We need a small solar car kit for school science lessons, for pupils of about ten and up. They put it in the sun, aim the panel, and see how the angle changes the speed. On a dull day it should run on two AAA cells (IEC R03) instead. Schools already own 4 mm banana leads and meters, so pupils must be able to put a meter between panel and car, and make it run backwards just by changing the wiring. Plan for 20,000 cars a year.

It's a 3 V car with a 0.45 W panel. It should start by itself in full sun on a smooth floor and only has to run straight, but keep it under 2 m/s flat out so they can catch it. The panel has to tilt at least 40° from level towards the nose and 40° towards the tail, and stay where it's put. Aiming, taking the panel off and changing cells must all work without tools. With the leads out, the car has to park in a storage tray space 170 mm long, 110 mm wide and 135 mm high. Keep it under 200 g with cells in, or that panel won't move it.

It'll be used indoors and in dry, hot sun. Kids will hold the wheels while it's running and twist them by hand, so the driven axle has to take 0.025 N·m without damage. They'll also short the leads, and that mustn't cook the batteries. Teachers want to see how it works, so don't hide the drive. Leave a spot for a name or set number.

## Design

**What 0.45 W can move**

The panel sets the budget. Five silicon strips in series give about 2.5 V at 0.18 A, or 3 V open. At 14.6 by 42 mm each they cover about 3,000 mm², which receives about 3 W in full sun, so 0.45 W asks for 15 % efficiency. That is an ordinary bought panel, here 96 by 82 by 2 mm.

A common toy motor wants more starting current than this. I choose a 21 mm round can with a low-current winding: 3,500 rpm at 3 V and 0.35 A stalled. It gives about 1.8 mN·m at stall on cells, so the panel's 0.18 A should give about 1.8 × 0.18 / 0.35 = 0.9 mN·m.

**Gearing: fast enough to be fun, slow enough to start**

On 60 mm wheels, direct drive would run at 3,500 / 60 × 0.188 = 11 m/s and hardly start. A reduction of 7.5 to 1 brings this to 1.5 m/s unloaded. Starting push in the sun is then 0.9 × 7.5 × 0.85 / 30 = 0.19 N. If rolling drag is 5 % of the weight, taken at 1.65 N with cells, it needs 0.08 N.

Spur gears would do the reduction, but they don't slip when a child holds the wheels, and they need close centres in a thin plastic body. I take a round belt on pulleys of 5.6 and 42 mm pitch diameter, in plain sight outside the body. The 1 mm silicone cord is 138 mm long on a 152 mm path, so its own 10 % stretch tensions it and no tensioner is needed. At stall the small pulley asks for 1.8 / 2.8 = 0.64 N of belt pull, close to where I expect the cord to slip.

**Where the heavy things go**

The motor lies across the tail, on a platform 46 mm above the floor. Inside the body it would be hidden. Up there pupils can see it, and its weight helps the driven wheels grip.

The cells lie side by side in a bay in the deck. A bay underneath would mean turning the car over, panel and all. A moulded spring finger with a lip holds each cell down. Left open, the bay would let a wire short a single cell past the fuse, and the hot cell could burn a pupil. So a polypropylene cover closes it. Its two hooks snap through slots in the deck and catch 0.3 mm under the edge, and an upright tab lifts it off by hand. Wheelbase is 88 mm; the front wheels are 50 mm.

**Aiming the panel**

A panel fixed flat gets only 71 % of a sun standing 45° high. One hinge like the panel's, on a fixed post, has 84° of swing between its stops, barely more than the 80° asked for. So the panel sits on a 40 mm arm with a hinge at each end. With the arm 40° back, the panel tilts 46° nose up; with the arm 30° back, it tilts 48° nose down.

Detents would limit pupils to fixed angles, so both hinges hold by friction. As an upper limit, 45 g hangs 80 mm out from the lower hinge: 0.045 × 9.81 × 80 = 35 N·mm. An M3 screw pulling 60 N on two faces at 2.8 mm mean radius, with friction of 0.2, holds 2 × 0.2 × 60 × 2.8 = 67 N·mm. A wing nut gives that by hand, and the screw's hexagon head sits in a pocket so it can't turn.

The arm is polycarbonate, which keeps its shape under a constant clamp in the sun better than ABS. A white ABS bracket carries the panel. Two knobs on top release it without tools.

**Axles, wheels and end play**

Both axles are 2.5 mm nickel-plated steel in plain 2.75 mm holes. Ribs thicken the 1.3 mm walls to about 2.7 mm there. At 0.025 N·m the axle sees 16 × 25 / (π × 2.5³) = 8 MPa. The polypropylene wheels press onto knurled ends; one wheel taking all the torque loads its bore with about 0.5 MPa of shear.

A headed collar on the driven axle sets the large pulley, and with it the belt's plane. The collar and acetal spacers leave about 0.8 mm of end play on each axle. The pulley clears the floor by 8 mm.

**Two supplies, one switch**

Each side of the body has a 4 mm socket, and so has each side of the panel. Two loose leads join them, red to red and black to black. A meter goes in series there, and swapping the leads reverses the car.

A slide switch selects sockets, off or cells. No position joins the cells' plus to the red socket, so shorted leads can't reach the cells. A resettable fuse (holds 0.4 A, trips at 0.8 A) is itself the link between the two cells, so any short across the pair passes through it. Five thin wires run under the deck; 0.8 mm slots in two ribs grip four of them.

**Making 20,000 a year**

All plastic pieces except the labels are injection moulded. The ABS body does most of the work: bearings, bay, hinge lugs and motor seat in one shot. The core comes up through the platform to form the motor jaws' barbs, and through slots in the bay to form the fingers' lips. One slide on each side pulls the cross holes. The jaws' mouth is about 18.2 mm wide for the 21 mm can, so the motor snaps in without screws. A flat on its rear boss takes the torque.

Axles are cold headed, contacts stamped, labels die cut. Motor, panel, belt, sockets, plugs, switch, fuse and fasteners are bought.

**Putting it together and mending it**

Contacts, fuse, sockets, switch, labels and cell cover go into the body first, then the motor with its pulley. The arm rests in a cradle that lines up the holes while its screw goes in. The driven axle enters from the right with its pulley already on, and the front axle follows. Then come spacers and wheels. The belt is stretched on after them, over the right rear wheel, so it can be replaced with the wheels in place. The panel is built up separately and clamped to the arm, and the leads are plugged in.

**Check against the brief**

- Tray 170 × 110 × 135 mm: met, at 150 × 96 × 118 mm with the leads out, the arm 30° back and the panel 17° nose down.
- Under 200 g with cells: met by estimate. The pieces add up to about 140 g; with some 3 g of wire and 25 g of cells that makes 168 g.
- 3 V and 0.45 W: met by the chosen panel and motor.
- Starts in full sun: to be tested. The margin rests on an assumed drag.
- Under 2 m/s: met, 1.5 m/s unloaded at 3 V.
- Tilt 40° each way: met, 46° and 48°, using both hinges.
- Stays put: met by calculation; friction after a hot afternoon is to be tested.
- No tools for aiming, panel or cells: met. How hard the cell cover pulls off, new and after many openings, is to be tested.
- Meter and reversing: met in solar mode.
- 0.025 N·m on the axle: met for the steel, since 8 MPa is far below the 100 MPa or more that it bears in shear; the pressed joints are to be tested.
- Shorts: met for the leads and for the cell pair. The closed cover keeps a wire off a single cell from above. Protection from below is missed: through the open underside, as with the cover off, a wire can still bridge one cell past the fuse, and the hot cell could burn a pupil. A floor that hides the contacts' tags and leaves room for fuse and wires has to be worked out before release; the model has none.
- Visible drive and a place for a name: met. The name label is 30 by 10 mm. The deck's flat is about 32 mm long at the label's outer edge, and a 40 mm label would run onto the rounding, where the stiff film would peel.
- Two AAA cells on a dull day: met, chosen by the switch.
- Dry, hot sun, and running straight: to be tested.

Besides the open underside, two weak spots remain. No stop keeps the panel's edge off the cell cover and the front wheels, so the panel must be tilted up before the arm goes forward; a stop would cost aiming range. This stays open: an earlier forward stop for the arm has to be worked out before release. At 30° back it would still leave the 46° and 48°. The wheels have no tyres, so grip on a polished floor is limited. If they spin in the start test, the rear wheels must get rubber tyres, which aren't in the model yet.

design.py (build123d, millimetres) builds the pieces and their assembly, and ends with product, the parts list, where each made piece names the folder of its shop programs. Its other words: bodies: what moves as one, the first standing still; joins: how the copies of a body hold; joints: a tree, each at 0 in the pose drawn; after: joints that move first; holds_by: the pair that keeps a setting, or hand, or load; flexible: thin and springy; stops: copies that meet at the end of a range; couples: gears, screws, belts and cables; rolls: how it runs on the floor; cables: drawn only; order: each copy with the way it comes from, and how far; show: about six seconds of the product at work; along: threaded on before the wire is fixed; in_place: wound, tied or threaded where it sits; yearly: how many are made in a year; spec: the ratings, loads, sizes and flows of such a product; drives: what moves each axis; tools: tool points with their payload. Part 1 of 2:

FILE: design.py
"""Solar teaching car: a panel on a hinged arm feeds a motor, which turns the rear axle by a round belt.

x points to the nose, y to the car's left, z up. The rear axle lies at x = 0.
"""

import functools
import math

from build123d import *


UP = (Align.CENTER, Align.CENTER, Align.MIN)
DOWN = (Align.CENTER, Align.CENTER, Align.MAX)
SIDES = (-1, 1)  # right, left
DRAFT = 1
RIB_DRAFT = 0.6
RIB = 1.2
M3_HOLE = 3.2

# Running gear
WHEELBASE = 88
REAR_R, REAR_WINDOW_R, REAR_DISC_R = 30, 21.5, 10.5
FRONT_R, FRONT_WINDOW_R, FRONT_DISC_R = 25, 19, 9
WHEEL_Y = 33.5  # middle of the tread
TREAD_W, TREAD_DEPTH, TREAD_CROWN = 3.8, 3.5, 0.9
SPOKES, SPOKE_W, SPOKE_T = 4, 6.5, 2
DISC_T = 2.6
DOME_R, DOME_H = 5.5, 1.4
HUB_D, HUB_Y, FRONT_HUB_Y = 6.5, 28, 28.2  # the hubs' inner ends, behind and in front
AXLE_D, AXLE_L = 2.5, 68
KNURL_L = 8.5  # at each end of an axle; on the right of the drive axle it runs on under the whole pulley
COLLAR_D, COLLAR_T = 4.5, 1  # on the drive axle; the pulley is pressed against it
HUB_BORE, LARGE_BORE = AXLE_D - 0.05, AXLE_D - 0.08  # wheels and pulley are pressed on the knurl
AXLE_HOLE = AXLE_D + 0.25  # plain bearing
SPACER_D, SPACER_L = 6, 2.9  # with the wheels pressed home, each axle has 0.8 of end play
LEAD_IN = 0.3
SPOKE_ANGLES = {"rear": (-14, 20), "front": (-37, -26)}  # right, left

# Body
WALL = 1.3
SKIRT_Z, DECK_Z, PLATFORM_Z = 16.5, 38, 46
EDGE_R = 2.4
TAIL_X, NOSE_X = -35, 115.5
TAIL_Y, POD_Y, NOSE_Y = 22, 31, 25  # half widths at the skirt
HALF_PLAN = [(TAIL_X, TAIL_Y, 5), (23.5, TAIL_Y, 2), (30.5, POD_Y, 3.5), (59.5, POD_Y, 3.5), (66, NOSE_Y, 3), (96, NOSE_Y, 40), (112.5, 20, 9)]  # x, y, corner radius
NOSE_R = 50
STEP_X, STEP_R = (-5, 3), 4  # slope from the motor's platform down to the deck
HOOD_X, HOOD_R = 78, 100  # the hood falls away from here
COWL_FOOT, COWL_TOP, COWL_H = (71, 76.5, 22, 2), (71.8, 73.8, 20.3, 0.8), 3.3  # x from, x to, half width, bow of the front
CROWN_H, CROWN_FLANK = 0.9, 25  # the raised middle of the hood
CROWN_Z, CROWN_REAR, CROWN_FRONT = 30, (69.5, 20), (120, 7.5)  # its plan at that height: x, half width
CROSS_RIBS_X, CROSS_RIB_Z = (-31, 96), 30
BEARING_PAD = (6, 1.6)  # width, thickness inside the wall

# Bay for two AAA cells (IEC R03, 10.5 x 44.5)
BAY_X = (22, 70.5)
BAY_MID = sum(BAY_X) / 2
CELL_Y, CELL_Z, TROUGH_R = 6, 34, 5.5
RIDGE_Z = 32
WELL_L, WELL_Y, WELL_Z = 3, 10.8, 25.5  # room for the contacts' blades
SEAT_GAP, SEAT_DEPTH, SEAT_INSET = 1.3, 4, 0.3
SEAT_FLOOR, SEAT_RIB = 1.3, 1
CONTACT_T, CONTACT_R, CONTACT_CORNER = 0.25, 1, 0.4  # strip, bend radius, corners of the blank
SHANK_W, BLADE_W, TAG_W, TAG_L, TAG_EYE = 8, 5, 3, 4.4, 1.2
SHANK_GRIP = 0.01  # at the seat's mouth; its draft wedges the shank 0.09 tight at the floor, so that it can't rock
BLADE_L, BLADE_ANGLE, TIP_L, TIP_ANGLE = 9, 17.5, 2.6, 33  # 42.2 between the free blades: 3.6 N on a cell of 43.5, 6.3 N on one of 44.5; the tips lead it in
BLADE_ROOT = 0.6  # flat above the shank
BARB_H, BARB_Z = 0.25, (1.2, 2.8)  # on both edges of the shank; they bite into the seat
FINGER_W, FINGER_T, FINGER_FACE = 11, 1.2, 0.6  # a spring finger beside each cell, in a pocket of the ridge
FINGER_GAP, POCKET_Y = 1.2, 3.3
LIP_Y, LIP_Z = 1.85, (35.7, 37.1, 37.4, 38.2)  # its lip leaves 9.7 to the bay's wall and springs out over the cell: root, land from and to, top
SIGN_L, SIGN_W, SIGN_DEPTH, SIGN_INSET = 4, 1, 0.4, 7  # plus and minus in the troughs
COVER_L, COVER_Y, COVER_H, COVER_T = 48, 14.6, 3.2, 1  # length, half width, height, wall; it clears the cells by 1.2
COVER_TAB = (-17, 14, 1.6, 5)  # to lift it by: place along the cover, width, thickness, height
HOOK_W, HOOK = 8, 0.4  # a hook on each side catches under the deck; its slopes let it in and out
COVER_SLOT = (13, 14.7)  # y of the hooks' slots, with room for them to spring inward

# Motor, a round can of the 140 size (21 x 25, 38 over all)
MOTOR_X, MOTOR_Y, MOTOR_Z = -17.5, -17, 58.5  # middle of its front face
MOTOR_D, CAN_L, CAP_L = 21, 20.5, 4.5
MOTOR_L = CAN_L + CAP_L
BOSS_D, BOSS_L = 6.15, 2.2
CAP_BOSS_D, CAP_FLAT = 8, 3  # the rear boss lies on its flat, which takes the motor's torque
CAP_STEP, CRIMP_W, CRIMP_DEPTH = 0.3, 2.5, 2  # two tabs of the can are folded into the cap
SHAFT_D, SHAFT_L = 2, 10.8
MOTOR_HOLE_X, MOTOR_TAG_X, MOTOR_TAG_L = 6.5, 8.5, 3
JAW_Y, JAW_T = (-14.5, 0.5), 1.6
JAW_WRAP, JAW_TIP = 27, 38  # degrees above the motor's axis: barb, outer tip
JAW_GRIP = 0.04
SADDLE_EAR, SADDLE_PLAY, NOTCH_PLAY = (4, 2.25), 0.2, 0.1  # width beside the boss at foot and top; play at each end; play round the boss

# Belt drive
RATIO = 7.5
BELT_D, BELT_Y = 1, -25.2
SMALL_PITCH_D, SMALL_D = 5.6, 7
LARGE_PITCH_D, LARGE_D = RATIO * SMALL_PITCH_D, 44
PULLEY_W, PULLEY_RIM, PULLEY_WEB = 4, 2.8, 1.2
GROOVE_ANGLE, GROOVE_FLOOR = 25, 0.4  # half angle, width at the root
SMALL_BORE = SHAFT_D - 0.06  # pressed on the knurl of the motor's shaft
SMALL_HUB_D, SMALL_HUB_L = 5, 2.6
SMALL_END, SMALL_VENT = 1, 1  # the bore's floor, which stops on the shaft's end, and the hole in it
HUB_GAP = 0.1  # between the axle pulley and the wheel, so that each reaches its own stop
BELT_CENTRES = math.hypot(MOTOR_X, MOTOR_Z - REAR_R)

# Arm and its two friction hinges
FOOT_X, FOOT_Z = 15, 50
ARM_L, ARM_W, ARM_D = 40, 9, 8
ARM_FLANGE, ARM_WEB = 1.6, 1.8
ARM_LEAN, ARM_SWING = -30, (-40, 44)  # from upright, + toward the nose
FOOT_W, HEAD_W, CHEEK_T, CHEEK_R = 13.6, 15, 2.5, 5  # the forks on the body and on the bracket
STOP_H, EYE_PLAY = 2.6, 0.3  # ribs that end the swing
CRADLE_W, CRADLE_PLAY, FORK_LEAD_IN = 6.4, 0.1, 0.5  # the eye lies in a cradle while its screw goes in
HEAD_POCKET = (5.7, 1.2)  # across flats, deep; in the left cheek, it keeps the screw from turning
GUSSET = (3.5, 8)  # out, up
PITCH, PITCH_SWING = 17, (-36, 48)  # panel, + nose down
BRACKET_H, BRACKET_X, BRACKET_Y, BRACKET_SKIRT = 23, 8.3, 22.5, 10
HINGE_SCREW_L, WASHER_T = 20, 0.5
BOLT_L, M3_FLATS, M3_HEAD_H = 8, 5.5, 2
WING_SPAN, WING_H, WING_T, WING_BOSS = 16, 8, 1.6, (7, 5.5, 3.5)  # wing nut M3, DIN 315; its boss: across at seat and top, high
CHEEK_Y = ARM_W / 2 + CHEEK_T

# Solar panel; x = 0 is the row of sockets and knobs
PANEL_L, PANEL_W, PANEL_T, PANEL_MARGIN = 82, 96, 2, 9
STRIPS, STRIP_PITCH, STRIP_W, STRIP_L, STRIP_X = 5, 16, 14.6, 42, 37
STRIP_CLIP, STRIP_CLIP_R = (11, 9), 14  # the wafer's corners
RIBBON_W, RIBBON_L, RIBBON_DOT, INLAY = 1.2, 87, 2, 0.3  # the ribbon ends in dots of solder
LAND_D, TRACK_W, FOIL = 10, 2, 0.1  # copper on the back
TERMINAL_Y, KNOB_Y = 37, 16.5
KNOB_D, KNOB_H, KNOB_FLUTES, KNOB_BORE_L = 8, 9, 12, 6.5
INSERT_D, INSERT_L = 4, 4  # heat-set insert M3

# Sockets for 4 mm banana plugs
SOCKET_X, SOCKET_Z = 43.5, 26.5
SOCKET_BORE, SOCKET_HEAD_D, SOCKET_HEAD_H = 4, 10, 5
SOCKET_NECK_D, SOCKET_NECK_L, SOCKET_HOLE = 6, 7, 6.2  # M6 x 0.75
SOCKET_RIM = (6.6, 0.8)  # the metal rim that draws the head to the wall: across, deep
SOCKET_NUT = (8, 2)  # across flats, height
LUG_RING, LUG_T, LUG_W, LUG_BEND, LUG_L, LUG_ANGLE = 9.4, 0.4, 3, 5.5, 4, 45  # solder lug under a pod's nut

# The two loose plug leads that join the panel to the pods; they go into the panel's sockets from below
PIN_L, PIN_GRIP, PIN_SLIT = SOCKET_HEAD_H + SOCKET_NECK_L, 0.04, 0.5  # a slit 4 mm pin, which springs against the bore
PLUG_D, PLUG_L, PLUG_BORE = 5, 11, 2.8
SLEEVE_D, SLEEVE_L, SLEEVE_BORE = 7, 20, 5.6
PLUG_HOLE, PLUG_HOLE_AT, PLUG_SCREW, PLUG_SCREW_AT = 2.4, 3.5, 3, 8.5  # cross hole; head of the screw that clamps the lead
LEAD_D, LEAD_BEND = 1.6, 9

# Selector switch, fuse, labels
SWITCH_X, SWITCH_Y = 45, 19.5
SWITCH_CASE, SWITCH_PLATE = (11, 5.4, 5), (21.5, 5.6, 0.5)
SWITCH_SCREW_X, SWITCH_TAG_X, SWITCH_EYE_Z, SWITCH_STEP = 8.2, 4, -7.3, 2
SWITCH_LEVER = (3, 3, 6)
SCREW_BOSS_D, SCREW_BOSS_L, SCREW_PILOT = 4.6, 6.5, 1.7
LABEL_T, LABEL_R = 0.2, 1.5
BAY_LABEL, BAY_LABEL_AT = (30, 10), (45.5, -20.2)  # wholly on the deck's flat, beside the cover
SWITCH_LABEL, SWITCH_LABEL_AT = (25, 5.2), (44.5, 25.3)
FUSE_D, FUSE_T, FUSE_LEAD, FUSE_PITCH, FUSE_REACH = 7.4, 3, 0.5, 5.1, 7  # radial resettable fuse
FUSE_PLAY = 0.3  # to the ribs that guard it
WIRE_D, WIRE_HOLE, WIRE_GRIP, GRIP_DEPTH = 1, 3, 0.8, 2.5
MOTOR_WIRE_Y = 15.5  # holes in the platform
REAR_GRIPS = (9, 31.5, (11, MOTOR_WIRE_Y))  # a rib under the deck whose slots grip the wires: x, lower edge, y of the slots
POD_GRIPS = (29.5, 26, (-19, MOTOR_WIRE_Y, 19))


def lean(height, angle=DRAFT):
    """How far a drafted wall moves over a height."""
    return height * math.tan(math.radians(angle))


def polar(radius, angle):
    return radius * math.cos(math.radians(angle)), radius * math.sin(math.radians(angle))


def post(x0, x1, y0, y1, z0, z1):
    """A drafted block that narrows from z0 toward z1."""
    with BuildPart() as block:
        with BuildSketch(Plane(origin=((x0 + x1) / 2, (y0 + y1) / 2, z0), x_dir=(1, 0, 0), z_dir=(0, 0, z1 - z0))):
            Rectangle(abs(x1 - x0), abs(y1 - y0))
        extrude(amount=abs(z1 - z0), taper=RIB_DRAFT)
    return block.part


# ---------------------------------------------------------------- body


@functools.cache
def hull(inset, lift=0):
    """The body's plain shape, or the same so far inside it; lift raises its roof."""
    corners = [*HALF_PLAN, (NOSE_X, 0, NOSE_R), *[(x, -y, r) for x, y, r in reversed(HALF_PLAN)]]
    hood_end = polar(HOOD_R, 65)
    with BuildPart() as shape:
        with BuildSketch(Plane.XY.offset(SKIRT_Z)):
            with BuildLine():
                FilletPolyline([c[:2] for c in reversed(corners)], radius=[c[2] for c in reversed(corners)], close=True)
            make_face()
            if inset:
                offset(amount=-inset)
        extrude(amount=PLATFORM_Z - SKIRT_Z + 2, taper=DRAFT)
        with BuildSketch(Plane.XZ.shift_origin((0, 0, lift))):
            with BuildLine():
                roof = FilletPolyline((TAIL_X - 5, PLATFORM_Z), (STEP_X[0], PLATFORM_Z), (STEP_X[1], DECK_Z), (HOOD_X, DECK_Z), radius=STEP_R)
                hood = RadiusArc(roof @ 1, (HOOD_X + hood_end[0], DECK_Z - HOOD_R + hood_end[1]), HOOD_R)
                Polyline(hood @ 1, ((hood @ 1).X, 0), (TAIL_X - 5, 0), roof @ 0)
            make_face()
            if inset:
                offset(amount=-inset)
        extrude(amount=POD_Y + 1, both=True, mode=Mode.INTERSECT)
        top = {edge for face in shape.faces() if face.normal_at().Z > 0.5 for edge in face.edges()}
        walls = {edge for face in shape.faces() if abs(face.normal_at().Z) < 0.1 for edge in face.edges()}
        fillet([edge for edge in shape.edges() if edge in top & walls], EDGE_R - inset)
    return shape.part


@functools.cache
def skin(inset):
    """The hull with the crown on its hood."""
    with BuildPart() as shape:
        with BuildSketch(Plane.XY.offset(CROWN_Z)):
            Polygon(*[(x, -y) for x, y in (CROWN_REAR, CROWN_FRONT)], CROWN_FRONT, CROWN_REAR, align=None)
            if inset:
                offset(amount=-inset, kind=Kind.INTERSECTION)
        extrude(amount=DECK_Z + CROWN_H + 1 - CROWN_Z, taper=CROWN_FLANK)
        add(hull(inset, CROWN_H), mode=Mode.INTERSECT)
        add(hull(inset))
    return shape.part


def cowl(foot, top, z0, z1, radius):
    """The ridge ahead of the bay, or the groove that cores it."""
    with BuildPart() as ridge:
        for (x0, x1, y, bow), z in ((foot, z0), (top, z1)):
            with BuildSketch(Plane.XY.offset(z)):
                with BuildLine():
                    Polyline((x1, y), (x0, y), (x0, -y), (x1, -y))
                    ThreePointArc((x1, -y), (x1 + bow, 0), (x1, y))
                make_face()
        loft(ruled=True)
        fillet([e for e in ridge.edges() if e.center().Z > z0 + 0.1], radius)
    return ridge.part


def cowl_groove():
    foot = (COWL_FOOT[0] + WALL, COWL_FOOT[1] - 1, COWL_FOOT[2] - 2, COWL_FOOT[3] - 0.4)
    top = (COWL_TOP[0] + 1, COWL_TOP[1] + 0.1, COWL_TOP[2] - 2, COWL_TOP[3] - 0.4)
    return cowl(foot, top, DECK_Z - WALL - 0.1, DECK_Z + COWL_H - WALL - 0.3, 0.3)


def troughs(grow):
    """Two half-round beds for the cells, or the tub under them."""
    radius, top = TROUGH_R + grow, DECK_Z + (-WALL / 2 if grow else 0.5)
    flare = lean(top - CELL_Z)
    with BuildPart() as beds:
        with BuildSketch(Plane.YZ.offset(BAY_X[0] + WELL_L / 2)):
            with Locations(*[(side * CELL_Y, CELL_Z) for side in SIDES]):
                Circle(radius)
            with Locations((0, CELL_Z)):
                Rectangle(50, 20, align=(Align.CENTER, Align.MIN), mode=Mode.SUBTRACT)
            edge = CELL_Y + radius
            Polygon((edge, CELL_Z), (edge + flare, top), (-edge - flare, top), (-edge, CELL_Z), (-CELL_Y, RIDGE_Z), (CELL_Y, RIDGE_Z), align=None)
        extrude(amount=BAY_X[1] - BAY_X[0] - WELL_L)
    return beds.part


BAY_ENDS = [(BAY_X[0], 1), (BAY_X[1], -1)]  # wall, way into the bay
SEAT_Z = WELL_Z - SEAT_DEPTH
POCKET_X = FINGER_W + 1.5 * FINGER_GAP  # half its length
EYE_Z = SEAT_Z + TAG_W / 2 - TAG_L  # the eyes of the contacts' tags
FUSE_AT = BAY_X[1] - SEAT_INSET - CONTACT_T - FUSE_LEAD / 2  # its leads lie on the front tags


@functools.cache
def bay_room():
    """All that is hollow in the bay: troughs, a well at each end, the contacts' seats, the fingers' pocket and the signs."""
    edge = CELL_Y + TROUGH_R + 0.2
    with BuildPart() as room:
        add(troughs(0))
        add(post(BAY_MID - POCKET_X, BAY_MID + POCKET_X, -POCKET_Y, POCKET_Y, CELL_Z, WELL_Z))
        for x, way in BAY_ENDS:
            add(post(x, x + way * WELL_L, -edge, edge, DECK_Z + 0.5, WELL_Z))
            back = x + way * (SEAT_INSET + SHANK_GRIP / 2)
            front, face = back + way * SEAT_GAP, back + way * (CONTACT_T - SHANK_GRIP - lean(SEAT_DEPTH, RIB_DRAFT))
            add(post(back, front, -SEAT_GAP / 2, SEAT_GAP / 2, WELL_Z, SEAT_Z))  # cores the wall between two seats
            for side in SIDES:
                y = side * CELL_Y
                add(post(back, front, y - (SHANK_W - SHANK_GRIP) / 2, y + (SHANK_W - SHANK_GRIP) / 2, WELL_Z, SEAT_Z))
                for rib in [y + k * (SHANK_W / 2 - SEAT_RIB - 0.25) for k in SIDES]:  # ribs press the shank to the wall
                    add(post(face, face + way * SEAT_GAP, rib - SEAT_RIB / 2, rib + SEAT_RIB / 2, SEAT_Z, WELL_Z), mode=Mode.SUBTRACT)
                slot = back + way * lean(SEAT_DEPTH, RIB_DRAFT)  # the solder tag passes through the floor
                add(post(slot, front - way * 0.2, y - TAG_W / 2 - 0.2, y + TAG_W / 2 + 0.2, SEAT_Z, SEAT_Z - SEAT_FLOOR - 0.5))
                with BuildSketch(Plane.XY.offset(CELL_Z - TROUGH_R - SIGN_DEPTH)):  # plus lies at the rear on the left, and in front on the right
                    with Locations((x + way * SIGN_INSET, y)):
                        Rectangle(SIGN_L, SIGN_W)
                        if side == way:
                            Rectangle(SIGN_W, SIGN_L)
                extrude(amount=SIGN_L)
    return room.part


def finger_pair(outline):
    """An outline across the bay, drawn for the left cell, as wide as a finger; and the same turned round for the right cell."""
    with BuildPart() as one:
        with BuildSketch(Plane.YZ):
            Polygon(*outline, align=None)
        extrude(amount=POCKET_X)
        add(post(FINGER_GAP / 2, FINGER_GAP / 2 + FINGER_W, -POCKET_Y, POCKET_Y, WELL_Z - SEAT_FLOOR - 1, DECK_Z + 1), mode=Mode.INTERSECT)
    return [Location((BAY_MID, 0, 0), (0, 0, angle)) * one.part for angle in (0, 180)]


def finger_face(z):
    """A point of the finger's face toward its cell, which the core forms."""
    return FINGER_FACE + lean(z - WELL_Z, RIB_DRAFT), z


def fingers():
    foot, top = finger_face(WELL_Z - SEAT_FLOOR), finger_face(LIP_Z[3])
    return finger_pair([foot, finger_face(LIP_Z[0]), (LIP_Y, LIP_Z[1]), (LIP_Y, LIP_Z[2]), top, (top[0] - FINGER_T, top[1]), (foot[0] - FINGER_T, foot[1])])


def finger_windows():
    """The slots in the pocket's floor through which the core forms the lips' undersides."""
    foot = finger_face(WELL_Z - SEAT_FLOOR - 1)
    return finger_pair([foot, (LIP_Y + lean(LIP_Z[1] - foot[1]), foot[1]), (LIP_Y, LIP_Z[1]), finger_face(LIP_Z[0])])


def guards():
    """Ribs down to the skirt's edge: one parts the rear tags, one screens them from the front tags, and the fuse lies between two more."""
    screen, fuse, beside = BAY_X[0] + WELL_L, FUSE_AT - FUSE_REACH, FUSE_D / 2 + FUSE_PLAY
    root = CELL_Z - TROUGH_R
    return [post(BAY_X[0] - SEAT_FLOOR + 0.3, screen, -RIB / 2, RIB / 2, SEAT_Z - 1, SKIRT_Z),
            post(screen - RIB / 2, screen + RIB / 2, -WELL_Y, WELL_Y, WELL_Z - 1, SKIRT_Z),
            *[post(fuse - beside, fuse + beside, side * beside, side * (beside + RIB), root, SKIRT_Z) for side in SIDES],
            post(fuse - RIB / 2, fuse + RIB / 2, -beside - RIB / 2, beside + RIB / 2, RIDGE_Z - 1, EYE_Z + FUSE_T / 2 + FUSE_PLAY)]


def fork(width, root, swing):
    """Two cheeks for an eye of the arm, about the hinge; they reach to -z, and their ribs stop the arm at both ends of its swing, and a cradle carries the eye."""
    half, eye = width / 2, ARM_D / 2 + EYE_PLAY
    with BuildSketch(Plane.XZ) as outline:
        Polygon((half + lean(root, RIB_DRAFT), -root), (half - lean(half, RIB_DRAFT), half), (-half + lean(half, RIB_DRAFT), half), (-half - lean(root, RIB_DRAFT), -root), align=None)
        fillet(outline.vertices().group_by(Axis.Y)[-1], CHEEK_R)
    with BuildSketch(Plane.XZ) as stops:
        add(outline.sketch_local)
        Polygon(*[(side * (eye + lean(z, RIB_DRAFT)), z) for side, z in ((-1, -2 * root), (1, -2 * root), (1, root), (-1, root))], align=None, mode=Mode.SUBTRACT)
        Polygon((0, 0), *[polar(2 * width, 90 - a) for a in reversed(swing)], align=None, mode=Mode.SUBTRACT)
        with Locations(*[Rot(0, 0, -angle) for angle in swing]):
            Rectangle(ARM_D, 2 * width, align=(Align.CENTER, Align.MIN), mode=Mode.SUBTRACT)
    with BuildSketch(Plane.XZ) as cradle:
        Polygon(*[(side * (CRADLE_W / 2 + lean(z, RIB_DRAFT)), -z) for side, z in ((-1, root), (1, root), (1, 0), (-1, 0))], align=None)
        Circle(ARM_D / 2 + CRADLE_PLAY, mode=Mode.SUBTRACT)
        with Locations(*[Rot(0, 0, -angle) for angle in swing]):
            Rectangle(ARM_D + 2 * CRADLE_PLAY, 2 * width, align=(Align.CENTER, Align.MIN), mode=Mode.SUBTRACT)

    def slabs(sketch, inner, outer):
        low, high = lean(root, RIB_DRAFT), lean(half, RIB_DRAFT)
        with BuildPart() as pair:
            with BuildSketch(Plane.YZ) as section:
                Polygon((inner - low, -root), (outer + low, -root), (outer - high, half), (inner + high, half), align=None)
                chamfer(section.vertices().group_by(Axis.Y)[-1].sort_by(Axis.X)[0], FORK_LEAD_IN)
                mirror(about=Plane.YZ)
            extrude(amount=width, both=True)
            extrude(sketch, amount=width, both=True, mode=Mode.INTERSECT)
        return pair.part

    with BuildPart() as rest:
        extrude(cradle.sketch, amount=RIB, both=True)
        add(post(-width, width, -RIB / 2 - 0.1, RIB / 2 + 0.1, -root, 0), mode=Mode.INTERSECT)

    with BuildPart() as cheeks:
        add(slabs(outline.sketch, ARM_W / 2 + lean(ARM_D / 2, RIB_DRAFT), CHEEK_Y))
        add(slabs(stops.sketch, ARM_W / 2 - STOP_H, ARM_W / 2 + 1))
        Cylinder(M3_HOLE / 2, 3 * ARM_W, rotation=(90, 0, 0), mode=Mode.SUBTRACT)
        floor = Plane(origin=(0, CHEEK_Y - HEAD_POCKET[1], 0), x_dir=(1, 0, 0), z_dir=(0, 1, 0))
        with BuildSketch(floor):
            RegularPolygon(HEAD_POCKET[0] / 2, 6, major_radius=False)
        extrude(amount=CHEEK_T, mode=Mode.SUBTRACT)
        with Locations(floor):
            Cone(M3_HOLE / 2, M3_HOLE / 2 + LEAD_IN, LEAD_IN, align=DOWN, mode=Mode.SUBTRACT)
        add(rest.part)
    return cheeks.part


def jaw_blank():
    """The drafted block from which the motor's jaws are cut."""
    return post(MOTOR_X - MOTOR_D, MOTOR_X + MOTOR_D, JAW_Y[0] - 0.1, JAW_Y[1] + 0.1, PLATFORM_Z - WALL - 0.5, MOTOR_Z + MOTOR_D / 2)


def jaw_room():
    """The hollow between the jaws, from under the platform up to their barbs."""
    radius, drop = MOTOR_D / 2 - JAW_GRIP, MOTOR_Z - PLATFORM_Z + WALL + 0.5
    barb = polar(radius, JAW_WRAP)
    with BuildPart() as room:
        with BuildSketch(Plane.XZ.shift_origin((MOTOR_X, 0, MOTOR_Z))):
            with BuildLine():
                Polyline((0, barb[1]), (0, -drop), (radius + lean(drop), -drop), (radius, 0))
                RadiusArc((radius, 0), barb, -radius)
                Line(barb, (0, barb[1]))
            make_face()
            mirror(about=Plane.YZ)
        extrude(amount=MOTOR_L, both=True)
        add(jaw_blank(), mode=Mode.INTERSECT)
    return room.part


def jaws():
    inner, drop = MOTOR_D / 2 - JAW_GRIP, MOTOR_Z - PLATFORM_Z + WALL / 2
    outer, barb = inner + JAW_T, polar(inner, JAW_WRAP)
    tip = polar(outer, JAW_TIP)
    with BuildPart() as pair:
        with BuildSketch(Plane.XZ.shift_origin((MOTOR_X, 0, MOTOR_Z))):
            with BuildLine():
                Polyline(tip, (barb[0], tip[1] + 0.4), (barb[0] - 0.25, barb[1] + 0.4), (barb[0] - 0.25, -drop), (outer + lean(drop), -drop), (outer, 0))
                RadiusArc((outer, 0), tip, -outer)
            make_face()
            Circle(inner, mode=Mode.SUBTRACT)
            mirror(about=Plane.YZ)
        extrude(amount=MOTOR_L, both=True)
        add(jaw_blank(), mode=Mode.INTERSECT)
    return pair.part


def wall_y(half_width, z):
    """The outside of a side wall at a height."""
    return half_width - lean(z - SKIRT_Z)


AXLES = [(0, REAR_R, TAIL_Y), (WHEELBASE, FRONT_R, NOSE_Y)]  # x, z, half width of the body
SWITCH_SCREWS = [(SWITCH_X + side * SWITCH_SCREW_X, SWITCH_Y) for side in SIDES]
MOTOR_WIRES = [(MOTOR_X + side * MOTOR_TAG_X, MOTOR_WIRE_Y) for side in SIDES]


def screw_pilots():
    taper = lean(SCREW_BOSS_L, RIB_DRAFT) / 2
    with BuildPart() as pilots:
        with Locations(*[(x, y, DECK_Z) for x, y in SWITCH_SCREWS]):
            Cone(SCREW_PILOT / 2 - taper, SCREW_PILOT / 2 + taper, SCREW_BOSS_L, align=DOWN)
    return pilots.part


@functools.cache
def make_body():
    under = DECK_Z - WALL / 2
    with BuildPart() as inside:
        for x, z, half_width in AXLES:
            for side in SIDES:
                add(post(x - BEARING_PAD[0] / 2, x + BEARING_PAD[0] / 2, side * (wall_y(half_width, z) - WALL - BEARING_PAD[1]), side * POD_Y, PLATFORM_Z, z - 3.5))
        for x, z in zip(CROSS_RIBS_X, (PLATFORM_Z - 6, CROSS_RIB_Z)):
            add(post(x - RIB / 2, x + RIB / 2, -POD_Y, POD_Y, z + 7, z))
        for x, z, slots in (REAR_GRIPS, POD_GRIPS):
            add(post(x - RIB / 2, x + RIB / 2, -POD_Y, POD_Y, DECK_Z, z))
            with Locations(*[(x, y, z) for y in slots]):
                Box(2 * RIB, WIRE_GRIP, GRIP_DEPTH, align=UP, mode=Mode.SUBTRACT)
        add(skin(WALL / 2), mode=Mode.INTERSECT)

    with BuildPart() as body:
        add(skin(0))
        add(cowl(COWL_FOOT, COWL_TOP, DECK_Z - 0.3, DECK_Z + COWL_H, 0.9))
        add(skin(WALL), mode=Mode.SUBTRACT)
        add(cowl_groove(), mode=Mode.SUBTRACT)
        add(inside.part)

        # Cell bay
        add(troughs(WALL))
        for x, way in BAY_ENDS:
            edge = CELL_Y + TROUGH_R + WALL + 0.3
            add(post(x - way * WALL, x + way * (WELL_L + WALL), -edge, edge, under, WELL_Z - SEAT_FLOOR))
            add(post(x - way * SEAT_FLOOR, x + way * WELL_L, -WELL_Y - 0.4, WELL_Y + 0.4, WELL_Z - 0.5, SEAT_Z - SEAT_FLOOR))
        add(post(BAY_MID - POCKET_X - SEAT_FLOOR, BAY_MID + POCKET_X + SEAT_FLOOR, -POCKET_Y - SEAT_FLOOR, POCKET_Y + SEAT_FLOOR, RIDGE_Z - 0.5, WELL_Z - SEAT_FLOOR))
        add(guards())
        add(bay_room(), mode=Mode.SUBTRACT)
        add(fingers())
        add(finger_windows(), mode=Mode.SUBTRACT)
        with Locations(*[(BAY_MID, side * sum(COVER_SLOT) / 2, DECK_Z) for side in SIDES]):  # for the cover's hooks
            Box(HOOK_W + 0.4, COVER_SLOT[1] - COVER_SLOT[0], WALL, align=DOWN, mode=Mode.SUBTRACT)

        # Lugs for the arm
        with Locations((FOOT_X, 0, FOOT_Z)):
            add(fork(FOOT_W, FOOT_Z - under, ARM_SWING))
        with BuildSketch(Plane.YZ.offset(FOOT_X)):
            Polygon((CHEEK_Y - 1, under), (CHEEK_Y + GUSSET[0], under), (CHEEK_Y + GUSSET[0], DECK_Z), (CHEEK_Y - 0.1, DECK_Z + GUSSET[1]), (CHEEK_Y - 1, DECK_Z + GUSSET[1]), align=None)
            mirror(about=Plane.YZ)
        extrude(amount=RIB / 2, both=True)

        # Motor seat: two jaws, and a saddle for the bearing boss at each end
        add(jaws())
        add(jaw_room(), mode=Mode.SUBTRACT)
        add(saddle(MOTOR_Y - SADDLE_PLAY, -1, BOSS_D + NOTCH_PLAY))
        add(saddle(MOTOR_Y + MOTOR_L + SADDLE_PLAY, 1, CAP_BOSS_D + NOTCH_PLAY, CAP_FLAT))

        # Switch, wires, sockets, axles
        with Locations(*[(x, y, under) for x, y in SWITCH_SCREWS]):
            Cone(SCREW_BOSS_D / 2 - lean(SCREW_BOSS_L), SCREW_BOSS_D / 2, SCREW_BOSS_L - WALL / 2, align=DOWN)
        add(screw_pilots(), mode=Mode.SUBTRACT)
        with Locations((SWITCH_X, SWITCH_Y, DECK_Z)):
            Box(SWITCH_CASE[0] + 0.4, SWITCH_CASE[1] + 0.4, WALL, align=DOWN, mode=Mode.SUBTRACT)
        with Locations(*[(x, y, PLATFORM_Z) for x, y in MOTOR_WIRES]):
            Cylinder(WIRE_HOLE / 2, WALL, align=DOWN, mode=Mode.SUBTRACT)
        for side in SIDES:
            with Locations(Location((SOCKET_X, side * POD_Y, SOCKET_Z), (90, 0, 0))):
                Cylinder(SOCKET_HOLE / 2, 4 * WALL, mode=Mode.SUBTRACT)
        with Locations(*[Location((x, 0, z), (90, 0, 0)) for x, z, _ in AXLES]):
            Cylinder(AXLE_HOLE / 2, 2 * POD_Y, mode=Mode.SUBTRACT)
    return body.part


def saddle(y, way, boss_d, flat=None):
    """A wall beside the motor's end, notched for its boss."""
    foot, top, radius = PLATFORM_Z - WALL / 2, MOTOR_Z + 0.5, boss_d / 2
    wide, narrow = (radius + ear for ear in SADDLE_EAR)
    with BuildPart() as wall:
        with BuildSketch(Plane.XZ.shift_origin((MOTOR_X, 0, 0))) as outline:
            Polygon((-wide, foot), (wide, foot), (narrow, top), (-narrow, top), align=None)
            fillet(outline.vertices().group_by(Axis.Y)[-1], 1)
            with Locations((0, MOTOR_Z)):
                Circle(radius, mode=Mode.SUBTRACT)
            Polygon((-radius, MOTOR_Z), (radius, MOTOR_Z), (radius + 0.5, top + 0.5), (-radius - 0.5, top + 0.5), align=None, mode=Mode.SUBTRACT)
            if flat:
                with Locations((0, MOTOR_Z - flat)):
                    Rectangle(boss_d, radius, align=(Align.CENTER, Align.MAX))
        extrude(amount=MOTOR_L, both=True)
        add(post(MOTOR_X - MOTOR_D, MOTOR_X + MOTOR_D, y, y + way * (WALL + 0.1), foot, top), mode=Mode.INTERSECT)
    return wall.part


# ---------------------------------------------------------------- running gear


def wheel(radius, window_r, disc_r, hub_y):
    """About z, with the middle of the tread at z = 0 and the dome toward +z."""
    half, web, bead = TREAD_W / 2, SPOKE_T / 2, radius - TREAD_DEPTH
    hub, floor = hub_y - WHEEL_Y, AXLE_L / 2 - WHEEL_Y
    disc = DISC_T - web
    with BuildPart() as part:
        with BuildSketch(Plane.XZ) as section:
            with BuildLine():
                Polyline((DOME_R, disc), (disc_r - 0.6, disc), (disc_r - 0.2, web), (bead - 0.8, web), (bead, half), (radius - TREAD_CROWN, half))
                ThreePointArc((radius - TREAD_CROWN, half), (radius, 0), (radius - TREAD_CROWN, -half))
                Polyline((radius - TREAD_CROWN, -half), (bead, -half), (bead - 0.8, -web), (HUB_D / 2 + lean(-hub), -web), (HUB_D / 2, hub),
                         (HUB_BORE / 2 + LEAD_IN, hub), (HUB_BORE / 2, hub + LEAD_IN), (HUB_BORE / 2, floor), (0, floor), (0, disc + DOME_H))
                TangentArc((0, disc + DOME_H), (DOME_R, disc), tangent=(1, 0))
            make_face()
            fillet([v for v in section.vertices() if abs(v.Y) > half - 0.01 and v.X > bead - 0.01], 0.7)
        revolve(axis=Axis.Z)
        with BuildSketch():
            Circle(window_r)
            Circle(disc_r, mode=Mode.SUBTRACT)
            with PolarLocations(radius / 2, SPOKES):
                Rectangle(radius, SPOKE_W, mode=Mode.SUBTRACT)
        extrude(amount=half, both=True, mode=Mode.SUBTRACT)
    return part.part


def make_rear_wheel():
    return wheel(REAR_R, REAR_WINDOW_R, REAR_DISC_R, HUB_Y)


def make_front_wheel():
    return wheel(FRONT_R, FRONT_WINDOW_R, FRONT_DISC_R, FRONT_HUB_Y)


def make_axle():
    with BuildPart() as axle:
        Cylinder(AXLE_D / 2, AXLE_L)  # the knurls at both ends are drawn smooth
        chamfer(axle.edges().filter_by(GeomType.CIRCLE), LEAD_IN)
    return axle.part


COLLAR_Y = HUB_Y - 2 * SPACER_L  # its face toward the body


def make_drive_axle():
    """+z is the car's right."""
    with BuildPart() as axle:
        add(make_axle())
        with Locations((0, 0, COLLAR_Y)):
            Cylinder(COLLAR_D / 2, COLLAR_T, align=UP)
        fillet([e for e in axle.edges().filter_by(GeomType.CIRCLE) if e.radius > AXLE_D / 2 + 0.01], LEAD_IN)
    return axle.part


def make_spacer():
    with BuildPart() as spacer:
        Cone(SPACER_D / 2, SPACER_D / 2 - lean(SPACER_L), SPACER_L, align=UP)
        Hole(AXLE_HOLE / 2)
    return spacer.part


def groove(pitch_d, outside_d):
    """The outline of a vee in which the belt's cord lies on both flanks, from the rim at -z to the rim at +z."""
    apex = pitch_d / 2 - BELT_D / 2 / math.sin(math.radians(GROOVE_ANGLE))
    root = apex + GROOVE_FLOOR / 2 / math.tan(math.radians(GROOVE_ANGLE))
    mouth = lean(outside_d / 2 - apex, GROOVE_ANGLE)
    return [(outside_d / 2, -mouth), (root, -GROOVE_FLOOR / 2), (root, GROOVE_FLOOR / 2), (outside_d / 2, mouth)]


def make_axle_pulley():
    """About z, with the groove at z = 0; +z is outboard. Its hub seats on the drive axle's collar."""
    rim, half, web = LARGE_D / 2 - PULLEY_RIM, PULLEY_W / 2, PULLEY_WEB / 2
    outboard, inboard, bore = HUB_Y - HUB_GAP + BELT_Y, COLLAR_Y + COLLAR_T + BELT_Y, LARGE_BORE / 2
    with BuildPart() as pulley:
        with BuildSketch(Plane.XZ) as section:
            Polygon((bore + LEAD_IN, inboard), (HUB_D / 2, inboard), (HUB_D / 2 + 0.2, -web), (rim - 0.4, -web), (rim, -half), (LARGE_D / 2, -half),
                    *groove(LARGE_PITCH_D, LARGE_D), (LARGE_D / 2, half), (rim, half), (rim - 0.4, web), (HUB_D / 2 + 0.2, web), (HUB_D / 2, outboard),
                    (bore, outboard), (bore, inboard + LEAD_IN), align=None)
            fillet([v for v in section.vertices() if abs(abs(v.Y) - web) < 0.01 and v.X < rim], 0.6)
        revolve(axis=Axis.Z)
    return pulley.part


def make_motor_pulley():
    """About z, with the groove at z = 0; +z is outboard."""
    half, bore, floor = PULLEY_W / 2, SMALL_BORE / 2, SHAFT_L - MOTOR_Y + BELT_Y
    inboard, end = -half - SMALL_HUB_L, floor + SMALL_END
    with BuildPart() as pulley:
        with BuildSketch(Plane.XZ):
            Polygon((bore + LEAD_IN, inboard), (SMALL_HUB_D / 2, inboard), (SMALL_HUB_D / 2 + 0.1, -half), (SMALL_D / 2, -half),
                    *groove(SMALL_PITCH_D, SMALL_D), (SMALL_D / 2, half), (SMALL_HUB_D / 2, half), (SMALL_HUB_D / 2 - LEAD_IN, end),
                    (SMALL_VENT / 2, end), (SMALL_VENT / 2, floor), (bore, floor), (bore, inboard + LEAD_IN), align=None)
        revolve(axis=Axis.Z)
    return pulley.part


def make_belt():
    """The axle pulley turns about z at the origin, the motor's at x = BELT_CENTRES."""
    large, small = LARGE_PITCH_D / 2, SMALL_PITCH_D / 2
    slope = math.degrees(math.asin((large - small) / BELT_CENTRES))
    (x1, y1), (x2, y2) = polar(large, 90 - slope), polar(small, 90 - slope)
    x2 += BELT_CENTRES
    with BuildPart() as belt:
        with BuildLine() as middle:
            run = Line((x1, y1), (x2, y2))
            ThreePointArc((x2, y2), (BELT_CENTRES + small, 0), (x2, -y2))
            Line((x2, -y2), (x1, -y1))
            ThreePointArc((x1, -y1), (-large, 0), (x1, y1))
        with BuildSketch(Plane(origin=run @ 0, z_dir=run % 0)):
            Circle(BELT_D / 2)
        sweep(path=middle.wire())
    return belt.part


# ---------------------------------------------------------------- arm, bracket, knobs


def make_arm():
    """The foot's eye lies on the y axis, the head's above it."""
    with BuildPart() as arm:
        with BuildSketch(Plane.XZ):
            with Locations((0, ARM_L / 2)):
                SlotCenterToCenter(ARM_L, ARM_D, rotation=90)
        extrude(amount=ARM_W / 2, taper=RIB_DRAFT)
        chamfer(arm.edges().group_by(Axis.Y)[0], LEAD_IN)
        with BuildSketch(Plane.XZ.offset(ARM_WEB / 2)):
            with Locations((0, ARM_L / 2)):
                SlotOverall(ARM_L - ARM_D, ARM_D - 2 * ARM_FLANGE, rotation=90)
        extrude(amount=ARM_W / 2, taper=-DRAFT, mode=Mode.SUBTRACT)
        with Locations(*[Location((0, 0, z), (90, 0, 0)) for z in (0, ARM_L)]):
            Cone(M3_HOLE / 2, M3_HOLE / 2 + lean(ARM_W / 2, RIB_DRAFT), ARM_W / 2, align=UP, mode=Mode.SUBTRACT)
        chamfer([e for e in arm.edges().group_by(Axis.Y)[0].filter_by(GeomType.CIRCLE) if e.is_closed], LEAD_IN)
        mirror(about=Plane.XZ)
    return arm.part


def make_bracket():
    """About the panel's hinge, with the panel's seat on top."""
    under = BRACKET_H - WALL
    seat = Plane(origin=(0, 0, BRACKET_H), z_dir=(0, 0, -1), x_dir=(1, 0, 0))
    with BuildPart() as bracket:
        with BuildSketch(seat):
            RectangleRounded(2 * BRACKET_X, 2 * BRACKET_Y, 3)
        extrude(amount=BRACKET_SKIRT, taper=DRAFT)
        with BuildSketch(seat.offset(WALL)):
            with Locations(*[(0, side * (BRACKET_Y - WALL + CHEEK_Y) / 2) for side in SIDES]):
                RectangleRounded(2 * (BRACKET_X - WALL), BRACKET_Y - WALL - CHEEK_Y, 1.2)
            Rectangle(2 * HEAD_W, ARM_W + 1)
        extrude(amount=BRACKET_SKIRT, taper=-RIB_DRAFT, mode=Mode.SUBTRACT)
        add(fork(HEAD_W, under + 0.5, [ARM_LEAN - pitch for pitch in reversed(PITCH_SWING)]), rotation=(0, 180, 0))
        for side in SIDES:  # two ribs keep each bolt's head from turning
            with Locations(*[(0, side * KNOB_Y + k * (M3_FLATS + 0.2 + RIB) / 2, under) for k in SIDES]):
                Box(HEAD_W, RIB, 2.4, align=DOWN)
        with Locations(*[(0, side * KNOB_Y, BRACKET_H) for side in SIDES]):
            Cylinder(M3_HOLE / 2, WALL, align=DOWN, mode=Mode.SUBTRACT)
    return bracket.part


def make_knob():
    with BuildPart() as knob:
        Cone(KNOB_D / 2, KNOB_D / 2 - lean(KNOB_H), KNOB_H, align=UP)
        fillet(knob.edges().filter_by(GeomType.CIRCLE).sort_by(Axis.Z)[-1], 0.6)
        with Locations((0, 0, KNOB_H / 2)):
            with PolarLocations(KNOB_D / 2 + 0.2, KNOB_FLUTES):
                Cone(0.6, 0.75, KNOB_H / 2, align=UP, mode=Mode.SUBTRACT)
        Cylinder(INSERT_D / 2, KNOB_BORE_L, align=UP, mode=Mode.SUBTRACT)
    return knob.part


# ---------------------------------------------------------------- contacts, cover and labels


def make_cell_contact():
    """Its back lies on x = 0 and the shank stands on z = 0; the blade leans toward +x."""
    root = SEAT_DEPTH + BLADE_ROOT
    rise, tip = polar(BLADE_L, 90 - BLADE_ANGLE), polar(TIP_L, 90 + TIP_ANGLE)
    middle = CONTACT_T / 2
    with BuildPart() as leaf:
        with BuildSketch(Plane.YZ):
            Rectangle(SHANK_W, SEAT_DEPTH, align=(Align.CENTER, Align.MIN))
            Rectangle(TAG_W, TAG_L, align=(Align.CENTER, Align.MAX))
            with Locations((0, TAG_W / 2 - TAG_L)):
                Circle(TAG_EYE / 2, mode=Mode.SUBTRACT)
            Polygon((SHANK_W / 2, BARB_Z[0]), (SHANK_W / 2 + BARB_H, BARB_Z[1]), (-SHANK_W / 2 - BARB_H, BARB_Z[1]), (-SHANK_W / 2, BARB_Z[0]), align=None)
        extrude(amount=CONTACT_T)
        with BuildLine(Plane.XZ) as spine:
            FilletPolyline((middle, SEAT_DEPTH), (middle, root), (middle + rise[0], root + rise[1]), (middle + rise[0] + tip[0], root + rise[1] + tip[1]), radius=CONTACT_R + middle)
        with BuildSketch(Plane.XY.offset(SEAT_DEPTH)):
            with Locations((middle, 0)):
                Rectangle(CONTACT_T, BLADE_W)
        sweep(path=spine.wire())
        across = [edge for edge in leaf.edges().filter_by(GeomType.LINE) if abs(edge.length - CONTACT_T) < 0.01]
        fillet([edge for edge in across if not 0 <= round(edge.center().Z, 2) < root + rise[1] + tip[1] / 2], CONTACT_CORNER)
    return leaf.part


def make_cell_cover():
    """Its rim lies on z = 0, and a hook on each side reaches down through the deck."""
    inner, tip = COVER_Y - COVER_T, COVER_Y + HOOK
    tab_x, tab_w, tab_t, tab_h = COVER_TAB
    with BuildPart() as cover:
        with BuildSketch():
            RectangleRounded(COVER_L, 2 * COVER_Y, 2)
        extrude(amount=COVER_H, taper=DRAFT)
        fillet(cover.edges().group_by(Axis.Z)[-1], 0.5)
        with BuildSketch():
            RectangleRounded(COVER_L - 2 * COVER_T, 2 * inner, 1)
        extrude(amount=COVER_H - COVER_T, taper=DRAFT, mode=Mode.SUBTRACT)
        with BuildSketch(Plane.YZ):
            Polygon((inner, -WALL - 1.9), (inner + 0.6, -WALL - 1.9), (tip, -WALL - 0.6), (tip, 0.05 - WALL - HOOK), (COVER_Y, 0.05 - WALL),
                    (COVER_Y, 0), (COVER_Y - 0.1, 0.5), (inner, 0.5), align=None)
            mirror(about=Plane.YZ)
        extrude(amount=HOOK_W / 2, both=True)
        add(post(tab_x - tab_t / 2, tab_x + tab_t / 2, -tab_w / 2, tab_w / 2, COVER_H - COVER_T / 2, COVER_H + tab_h))
        fillet(cover.edges().group_by(Axis.Z)[-1], 0.4)
    return cover.part


def label(size):
    with BuildPart() as film:
        with BuildSketch():
            RectangleRounded(*size, LABEL_R)
        extrude(amount=LABEL_T)
    return film.part


def make_bay_label():
    return label(BAY_LABEL)


def make_switch_label():
    return label(SWITCH_LABEL)


# ---------------------------------------------------------------- bought: motor (front face at z = 0, shaft toward +z)


def crimps():
    with BuildPart() as tabs:
        with Locations(*[(0, side * (MOTOR_D / 2 - CAP_STEP / 2 - 0.1), -CAN_L) for side in SIDES]):
            Box(CRIMP_W, CAP_STEP, CAP_L, align=DOWN)
        with Locations(*[(0, side * ((MOTOR_D - CRIMP_DEPTH) / 2 - 0.1), -MOTOR_L) for side in SIDES]):
            Box(CRIMP_W, CRIMP_DEPTH, CAP_STEP, align=UP)
    return tabs.part


def make_motor():
    with BuildPart() as can:
        Cylinder(MOTOR_D / 2, CAN_L, align=DOWN)
        fillet(can.edges().filter_by(GeomType.CIRCLE).sort_by(Axis.Z)[-1], 0.9)
        Cylinder(BOSS_D / 2, BOSS_L, align=UP)
        Cylinder(SHAFT_D / 2 + 0.02, 3 * BOSS_L, mode=Mode.SUBTRACT)
        with Locations(*[(side * MOTOR_HOLE_X, 0) for side in SIDES]):
            Cylinder(1, 3, align=DOWN, mode=Mode.SUBTRACT)
        add(crimps())
    return can.part


def make_motor_cap():
    with BuildPart() as cap:
        with Locations((0, 0, -CAN_L)):
            Cylinder(MOTOR_D / 2 - CAP_STEP, CAP_L, align=DOWN)
        fillet(cap.edges().filter_by(GeomType.CIRCLE).sort_by(Axis.Z)[0], 0.6)
        with BuildSketch(Plane.XY.offset(-MOTOR_L)):
            Circle(CAP_BOSS_D / 2)
            Circle(SHAFT_D / 2, mode=Mode.SUBTRACT)
            with Locations((0, -CAP_FLAT)):
                Rectangle(CAP_BOSS_D, CAP_BOSS_D, align=(Align.CENTER, Align.MAX), mode=Mode.SUBTRACT)
        extrude(amount=-BOSS_L)
        add(crimps(), mode=Mode.SUBTRACT)
    return cap.part


def make_motor_tag():
    with BuildPart() as tag:
        Box(0.4, 2, MOTOR_TAG_L, align=DOWN)
    return tag.part


def make_motor_shaft():
    with BuildPart() as shaft:
        with Locations((0, 0, -BOSS_L - 0.9)):
            Cylinder(SHAFT_D / 2, SHAFT_L + BOSS_L + 0.9, align=UP)  # only its free end, without the knurl
        chamfer(shaft.edges().group_by(Axis.Z)[-1], 0.2)
    return shaft.part


# ---------------------------------------------------------------- bought: solar panel (back at z = 0)


def make_solar_cells():
    width = (STRIPS - 1) * STRIP_PITCH + STRIP_W
    back, front = STRIP_X - STRIP_L / 2, STRIP_X + STRIP_L / 2
    with BuildPart() as cells:
        with BuildSketch(Plane.XY.offset(PANEL_T)):
            with BuildLine():
                flank = Polyline((back, 0), (back, width / 2), (front - STRIP_CLIP[0], width / 2))
                corner = RadiusArc(flank @ 1, (front, width / 2 - STRIP_CLIP[1]), STRIP_CLIP_R)
                Line(corner @ 1, (front, 0))
                mirror(about=Plane.XZ)
            make_face()
            with Locations((STRIP_X, 0)):
                with GridLocations(0, STRIP_PITCH, 1, STRIPS - 1):
                    Rectangle(STRIP_L, STRIP_PITCH - STRIP_W, mode=Mode.SUBTRACT)
                Rectangle(RIBBON_W, RIBBON_L, mode=Mode.SUBTRACT)
        extrude(amount=-INLAY)
    return cells.part


def make_solar_ribbon():
    with BuildPart() as ribbon:
        with Locations((STRIP_X, 0, PANEL_T)):
            Box(RIBBON_W, RIBBON_L, INLAY, align=DOWN)
            with Locations(*[(0, side * (RIBBON_L - RIBBON_W) / 2) for side in SIDES]):
                Cylinder(RIBBON_DOT / 2, INLAY, align=DOWN)
        with BuildSketch():  # on the back, a track leads from each end of the string to a land round its socket
            for side in SIDES:
                with Locations((STRIP_X / 2, side * (TERMINAL_Y + (LAND_D - TRACK_W) / 2 - 0.2))):
                    Rectangle(STRIP_X, TRACK_W)
                with Locations((0, side * TERMINAL_Y)):
                    Circle(LAND_D / 2)
                    Circle(SOCKET_HOLE / 2, mode=Mode.SUBTRACT)
        extrude(amount=FOIL)
    return ribbon.part


def make_solar_panel():
    with BuildPart() as panel:
        with Locations((PANEL_L / 2 - PANEL_MARGIN, 0)):
            Box(PANEL_L, PANEL_W, PANEL_T, align=UP)
        fillet(panel.edges().group_by(Axis.Z)[-1], 1)  # the epoxy's edge
        add([make_solar_cells(), make_solar_ribbon()], mode=Mode.SUBTRACT)
        for y, hole in ((TERMINAL_Y, SOCKET_HOLE), (KNOB_Y, M3_HOLE)):
            with Locations((0, -y), (0, y)):
                Hole(hole / 2)
    return panel.part


# ---------------------------------------------------------------- bought: sockets (head on z = 0), plugs (shoulder on z = 0), switch (plate on z = 0), fuse


def make_socket_head():
    with BuildPart() as head:
        Cylinder(SOCKET_HEAD_D / 2, SOCKET_HEAD_H, align=UP)
        fillet(head.edges().group_by(Axis.Z)[-1], 0.8)
        with Locations((0, 0, SOCKET_HEAD_H)):
            CounterBoreHole(SOCKET_NECK_D / 2, SOCKET_RIM[0] / 2, SOCKET_RIM[1])
    return head.part


def make_socket():
    with BuildPart() as tube:
        with Locations((0, 0, SOCKET_HEAD_H)):
            Cylinder(SOCKET_NECK_D / 2, SOCKET_HEAD_H + SOCKET_NECK_L, align=DOWN)
            Cylinder(SOCKET_RIM[0] / 2, SOCKET_RIM[1], align=DOWN)
        Hole(SOCKET_BORE / 2)
        chamfer(tube.edges().filter_by(GeomType.CIRCLE).group_by(Axis.Z)[-1].sort_by(SortBy.RADIUS)[0], LEAD_IN)
    return tube.part


def make_solder_lug():
    with BuildPart() as lug:
        with BuildSketch():
            Circle(LUG_RING / 2)
            Rectangle(LUG_BEND, LUG_W, align=(Align.MIN, Align.CENTER))
            Circle(SOCKET_HOLE / 2, mode=Mode.SUBTRACT)
        extrude(amount=LUG_T)
        with BuildSketch(Plane(Pos(LUG_BEND, 0, 0) * Rot(0, -LUG_ANGLE, 0))):
            Rectangle(LUG_L, LUG_W, align=(Align.MIN, Align.CENTER))
            with Locations((LUG_L, 0)):
                Circle(LUG_W / 2)
                Circle(LUG_W / 4, mode=Mode.SUBTRACT)
        extrude(amount=LUG_T)
    return lug.part


def nut(flats, height, thread):
    with BuildPart() as part:
        with BuildSketch():
            RegularPolygon(flats / 2, 6, major_radius=False)
        extrude(amount=height)
        corner = flats / math.sqrt(3)
        with BuildSketch(Plane.XZ):
            Polygon((thread / 2, 0), (flats / 2, 0), (corner + 0.1, 0.3), (corner + 0.1, height - 0.3), (flats / 2, height), (0, height), (0, 0), align=None)
        revolve(axis=Axis.Z, mode=Mode.INTERSECT)
        if thread:
            Hole(thread / 2)
    return part.part


def make_socket_nut():
    return nut(*SOCKET_NUT, SOCKET_NECK_D)


def make_plug():
    with BuildPart() as plug:
        Cylinder((SOCKET_BORE + PIN_GRIP) / 2, PIN_L, align=DOWN)
        fillet(plug.edges().group_by(Axis.Z)[0], 0.5)
        Cylinder(PLUG_D / 2, PLUG_L, align=UP)
        Hole(PLUG_BORE / 2)
        with Locations((0, 0, -PIN_L)):
            Box(PIN_SLIT, PLUG_D, 0.7 * PIN_L, align=UP, mode=Mode.SUBTRACT)
        with Locations(Location((0, 0, PLUG_HOLE_AT), (90, 0, 0))):
            Cylinder(PLUG_HOLE / 2, SLEEVE_D, mode=Mode.SUBTRACT)
        with Locations(Location((0, -SLEEVE_D / 2, PLUG_SCREW_AT), (90, 0, 0))):  # the side screw is drawn as one with the plug
            Cylinder(PLUG_SCREW / 2, (SLEEVE_D - PLUG_BORE) / 2, align=DOWN)
            Box(PLUG_SCREW, PIN_SLIT, PIN_SLIT, align=DOWN, mode=Mode.SUBTRACT)
    return plug.part

def make_plug_sleeve():
    with BuildPart() as sleeve:
        Cylinder(SLEEVE_D / 2, SLEEVE_L, align=UP)
        fillet(sleeve.edges().filter_by(GeomType.CIRCLE), LEAD_IN)
        with Locations((0, 0, SLEEVE_L)):
            CounterBoreHole(PLUG_D / 2, SLEEVE_BORE / 2, SLEEVE_L - PLUG_L)
        with Locations(Location((0, 0, PLUG_HOLE_AT), (90, 0, 0))):
            Cylinder(PLUG_HOLE / 2, 2 * SLEEVE_D, mode=Mode.SUBTRACT)
        with Locations(Location((0, 0, PLUG_SCREW_AT), (90, 0, 0))):
            Cylinder(PLUG_SCREW / 2, SLEEVE_D, align=UP, mode=Mode.SUBTRACT)
    return sleeve.part


def make_switch():
    with BuildPart() as switch:
        with BuildSketch():
            RectangleRounded(*SWITCH_PLATE[:2], 1)
            with Locations(*[(side * SWITCH_SCREW_X, 0) for side in SIDES]):
                Circle(1.2, mode=Mode.SUBTRACT)
        extrude(amount=SWITCH_PLATE[2])
        Box(*SWITCH_CASE, align=DOWN)
        with Locations((0, 0, SWITCH_PLATE[2])):
            Box(SWITCH_LEVER[0] + 2 * SWITCH_STEP, SWITCH_LEVER[1] + 0.2, 2, align=DOWN, mode=Mode.SUBTRACT)
        with BuildSketch(Plane.XZ):
            with GridLocations(SWITCH_TAG_X, 0, 3, 1):
                with Locations((0, -SWITCH_CASE[2])):
                    Rectangle(2, 3.5, align=(Align.CENTER, Align.MAX))
                with Locations((0, SWITCH_EYE_Z)):
                    Circle(WIRE_D / 2, mode=Mode.SUBTRACT)
        extrude(amount=0.2, both=True)
    return switch.part


def make_switch_lever():
    with BuildPart() as lever:
        with Locations((0, 0, SWITCH_PLATE[2] - 1.95)):
            Box(*SWITCH_LEVER[:2], SWITCH_LEVER[2] + 1.45, align=UP)
        fillet(lever.edges().group_by(Axis.Z)[-1], 0.4)
    return lever.part


def make_fuse():
    """Its leads are bent outward along the y axis, where they lie across the tags of the two front contacts."""
    with BuildPart() as fuse:
        with Locations((-FUSE_REACH, 0)):
            Cylinder(FUSE_D / 2, FUSE_T)
        fillet(fuse.edges().filter_by(GeomType.CIRCLE), 1)
        for side in SIDES:
            with BuildLine() as lead:
                FilletPolyline((-FUSE_REACH, side * FUSE_PITCH / 2), (0, side * FUSE_PITCH / 2), (0, side * (CELL_Y + TAG_W / 2)), radius=1)
            with BuildSketch(Plane(origin=lead.wire() @ 0, z_dir=lead.wire() % 0)):
                Circle(FUSE_LEAD / 2)
            sweep(path=lead.wire())
    return fuse.part


# ---------------------------------------------------------------- bought: fasteners


def cross_recess(head_d, head_h):
    with BuildPart() as recess:
        with BuildSketch(Plane.XY.offset(head_h)):
            Rectangle(head_d / 2, head_d / 8)
            Rectangle(head_d / 8, head_d / 2)
        extrude(amount=-head_h / 2)
    return recess.part


def make_switch_screw():
    thread, head_d, head_h = 2.2, 4.2, 1.8
    with BuildPart() as screw:
        Cylinder(head_d / 2, head_h, align=UP)
        fillet(screw.edges().group_by(Axis.Z)[-1], head_h / 2)
        Cylinder(thread / 2, SCREW_BOSS_L, align=DOWN)
        chamfer(screw.edges().group_by(Axis.Z)[0], 0.9)
        add(cross_recess(head_d, head_h), mode=Mode.SUBTRACT)
    return screw.part


def hexagon_bolt(length):
    with BuildPart() as bolt:  # ISO 4017 M3
        add(nut(M3_FLATS, M3_HEAD_H, 0))
        Cylinder(1.5, length, align=DOWN)
        chamfer(bolt.edges().group_by(Axis.Z)[0], 0.35)
    return bolt.part


def make_hinge_screw():
    with BuildPart() as screw:
        add(hexagon_bolt(HINGE_SCREW_L))
        add(cross_recess(M3_FLATS, M3_HEAD_H), mode=Mode.SUBTRACT)
    return screw.part


def make_panel_bolt():
    return hexagon_bolt(BOLT_L)


def make_wing_nut():
    seat, top, high = WING_BOSS
    with BuildPart() as wing_nut:
        for side in SIDES:
            with BuildSketch(Plane.XZ):  # a round ear that narrows toward the boss
                with Locations((side * (WING_SPAN / 2 - 0.3 * WING_H), 0.7 * WING_H)):
                    Circle(0.3 * WING_H)
                with Locations((side * 0.38 * top, high / 2)):
                    Circle(0.36 * high)
                make_hull()
            extrude(amount=WING_T / 2, both=True)
        fillet(wing_nut.edges().group_by(Axis.Y)[0] + wing_nut.edges().group_by(Axis.Y)[-1], 0.3 * WING_T)
        Cone(seat / 2, top / 2, high, align=UP)
        Hole(1.5)
    return wing_nut.part


def make_washer():
    with BuildPart() as washer:  # ISO 7089 M3
        Cylinder(3.5, WASHER_T, align=UP)
        Hole(M3_HOLE / 2)
    return washer.part


def make_insert():
    with BuildPart() as insert:
        Cylinder(INSERT_D / 2, INSERT_L, align=DOWN)
        Hole(1.5)
    return insert.part


# ---------------------------------------------------------------- places


def outward(side):
    """Turns +z toward the car's right (-1) or left (1)."""
    return Rot(-90 * side, 0, 0)


FOOT = Pos(FOOT_X, 0, FOOT_Z)
ARM = FOOT * Rot(0, ARM_LEAN, 0)
HEAD = Pos((ARM * Pos(0, 0, ARM_L)).position)
BRACKET = HEAD * Rot(0, PITCH, 0)
PANEL = BRACKET * Pos(0, 0, BRACKET_H)
MOTOR = Pos(MOTOR_X, MOTOR_Y, MOTOR_Z) * outward(-1)
SWITCH = Pos(SWITCH_X, SWITCH_Y, DECK_Z)
POD_SOCKETS = [Pos(SOCKET_X, side * wall_y(POD_Y, SOCKET_Z), SOCKET_Z) * Rot(-(90 - DRAFT) * side, 0, 0) for side in SIDES]
PANEL_SOCKETS = [PANEL * Pos(0, side * TERMINAL_Y, PANEL_T) for side in SIDES]
LUGS = [place * Pos(0, 0, -WALL) * Rot(0, 180, 0) for place in POD_SOCKETS]
SOCKET_NUTS = [place * Pos(0, 0, LUG_T) for place in LUGS] + [place * Pos(0, 0, -PANEL_T) * Rot(180, 0, 0) for place in PANEL_SOCKETS]
POD_PLUGS = [place * Pos(0, 0, SOCKET_HEAD_H) * Rot(0, 0, 90 - 90 * side) for side, place in zip(SIDES, POD_SOCKETS)]
PANEL_PLUGS = [place * Pos(0, 0, -SOCKET_NECK_L) * Rot(180, 0, 90 - 90 * side) for side, place in zip(SIDES, PANEL_SOCKETS)]
CONTACTS = [Pos(x + way * SEAT_INSET, side * CELL_Y, SEAT_Z) * Rot(0, 0, 90 - 90 * way) for x, way in BAY_ENDS for side in SIDES]

if __name__ == "__main__":
    socket, socket_head, socket_nut, solder_lug = make_socket(), make_socket_head(), make_socket_nut(), make_solder_lug()
    plug, plug_sleeve = make_plug(), make_plug_sleeve()
    rear_wheel, front_wheel, spacer = make_rear_wheel(), make_front_wheel(), make_spacer()
    washer, hinge_screw, wing_nut = make_washer(), make_hinge_screw(), make_wing_nut()
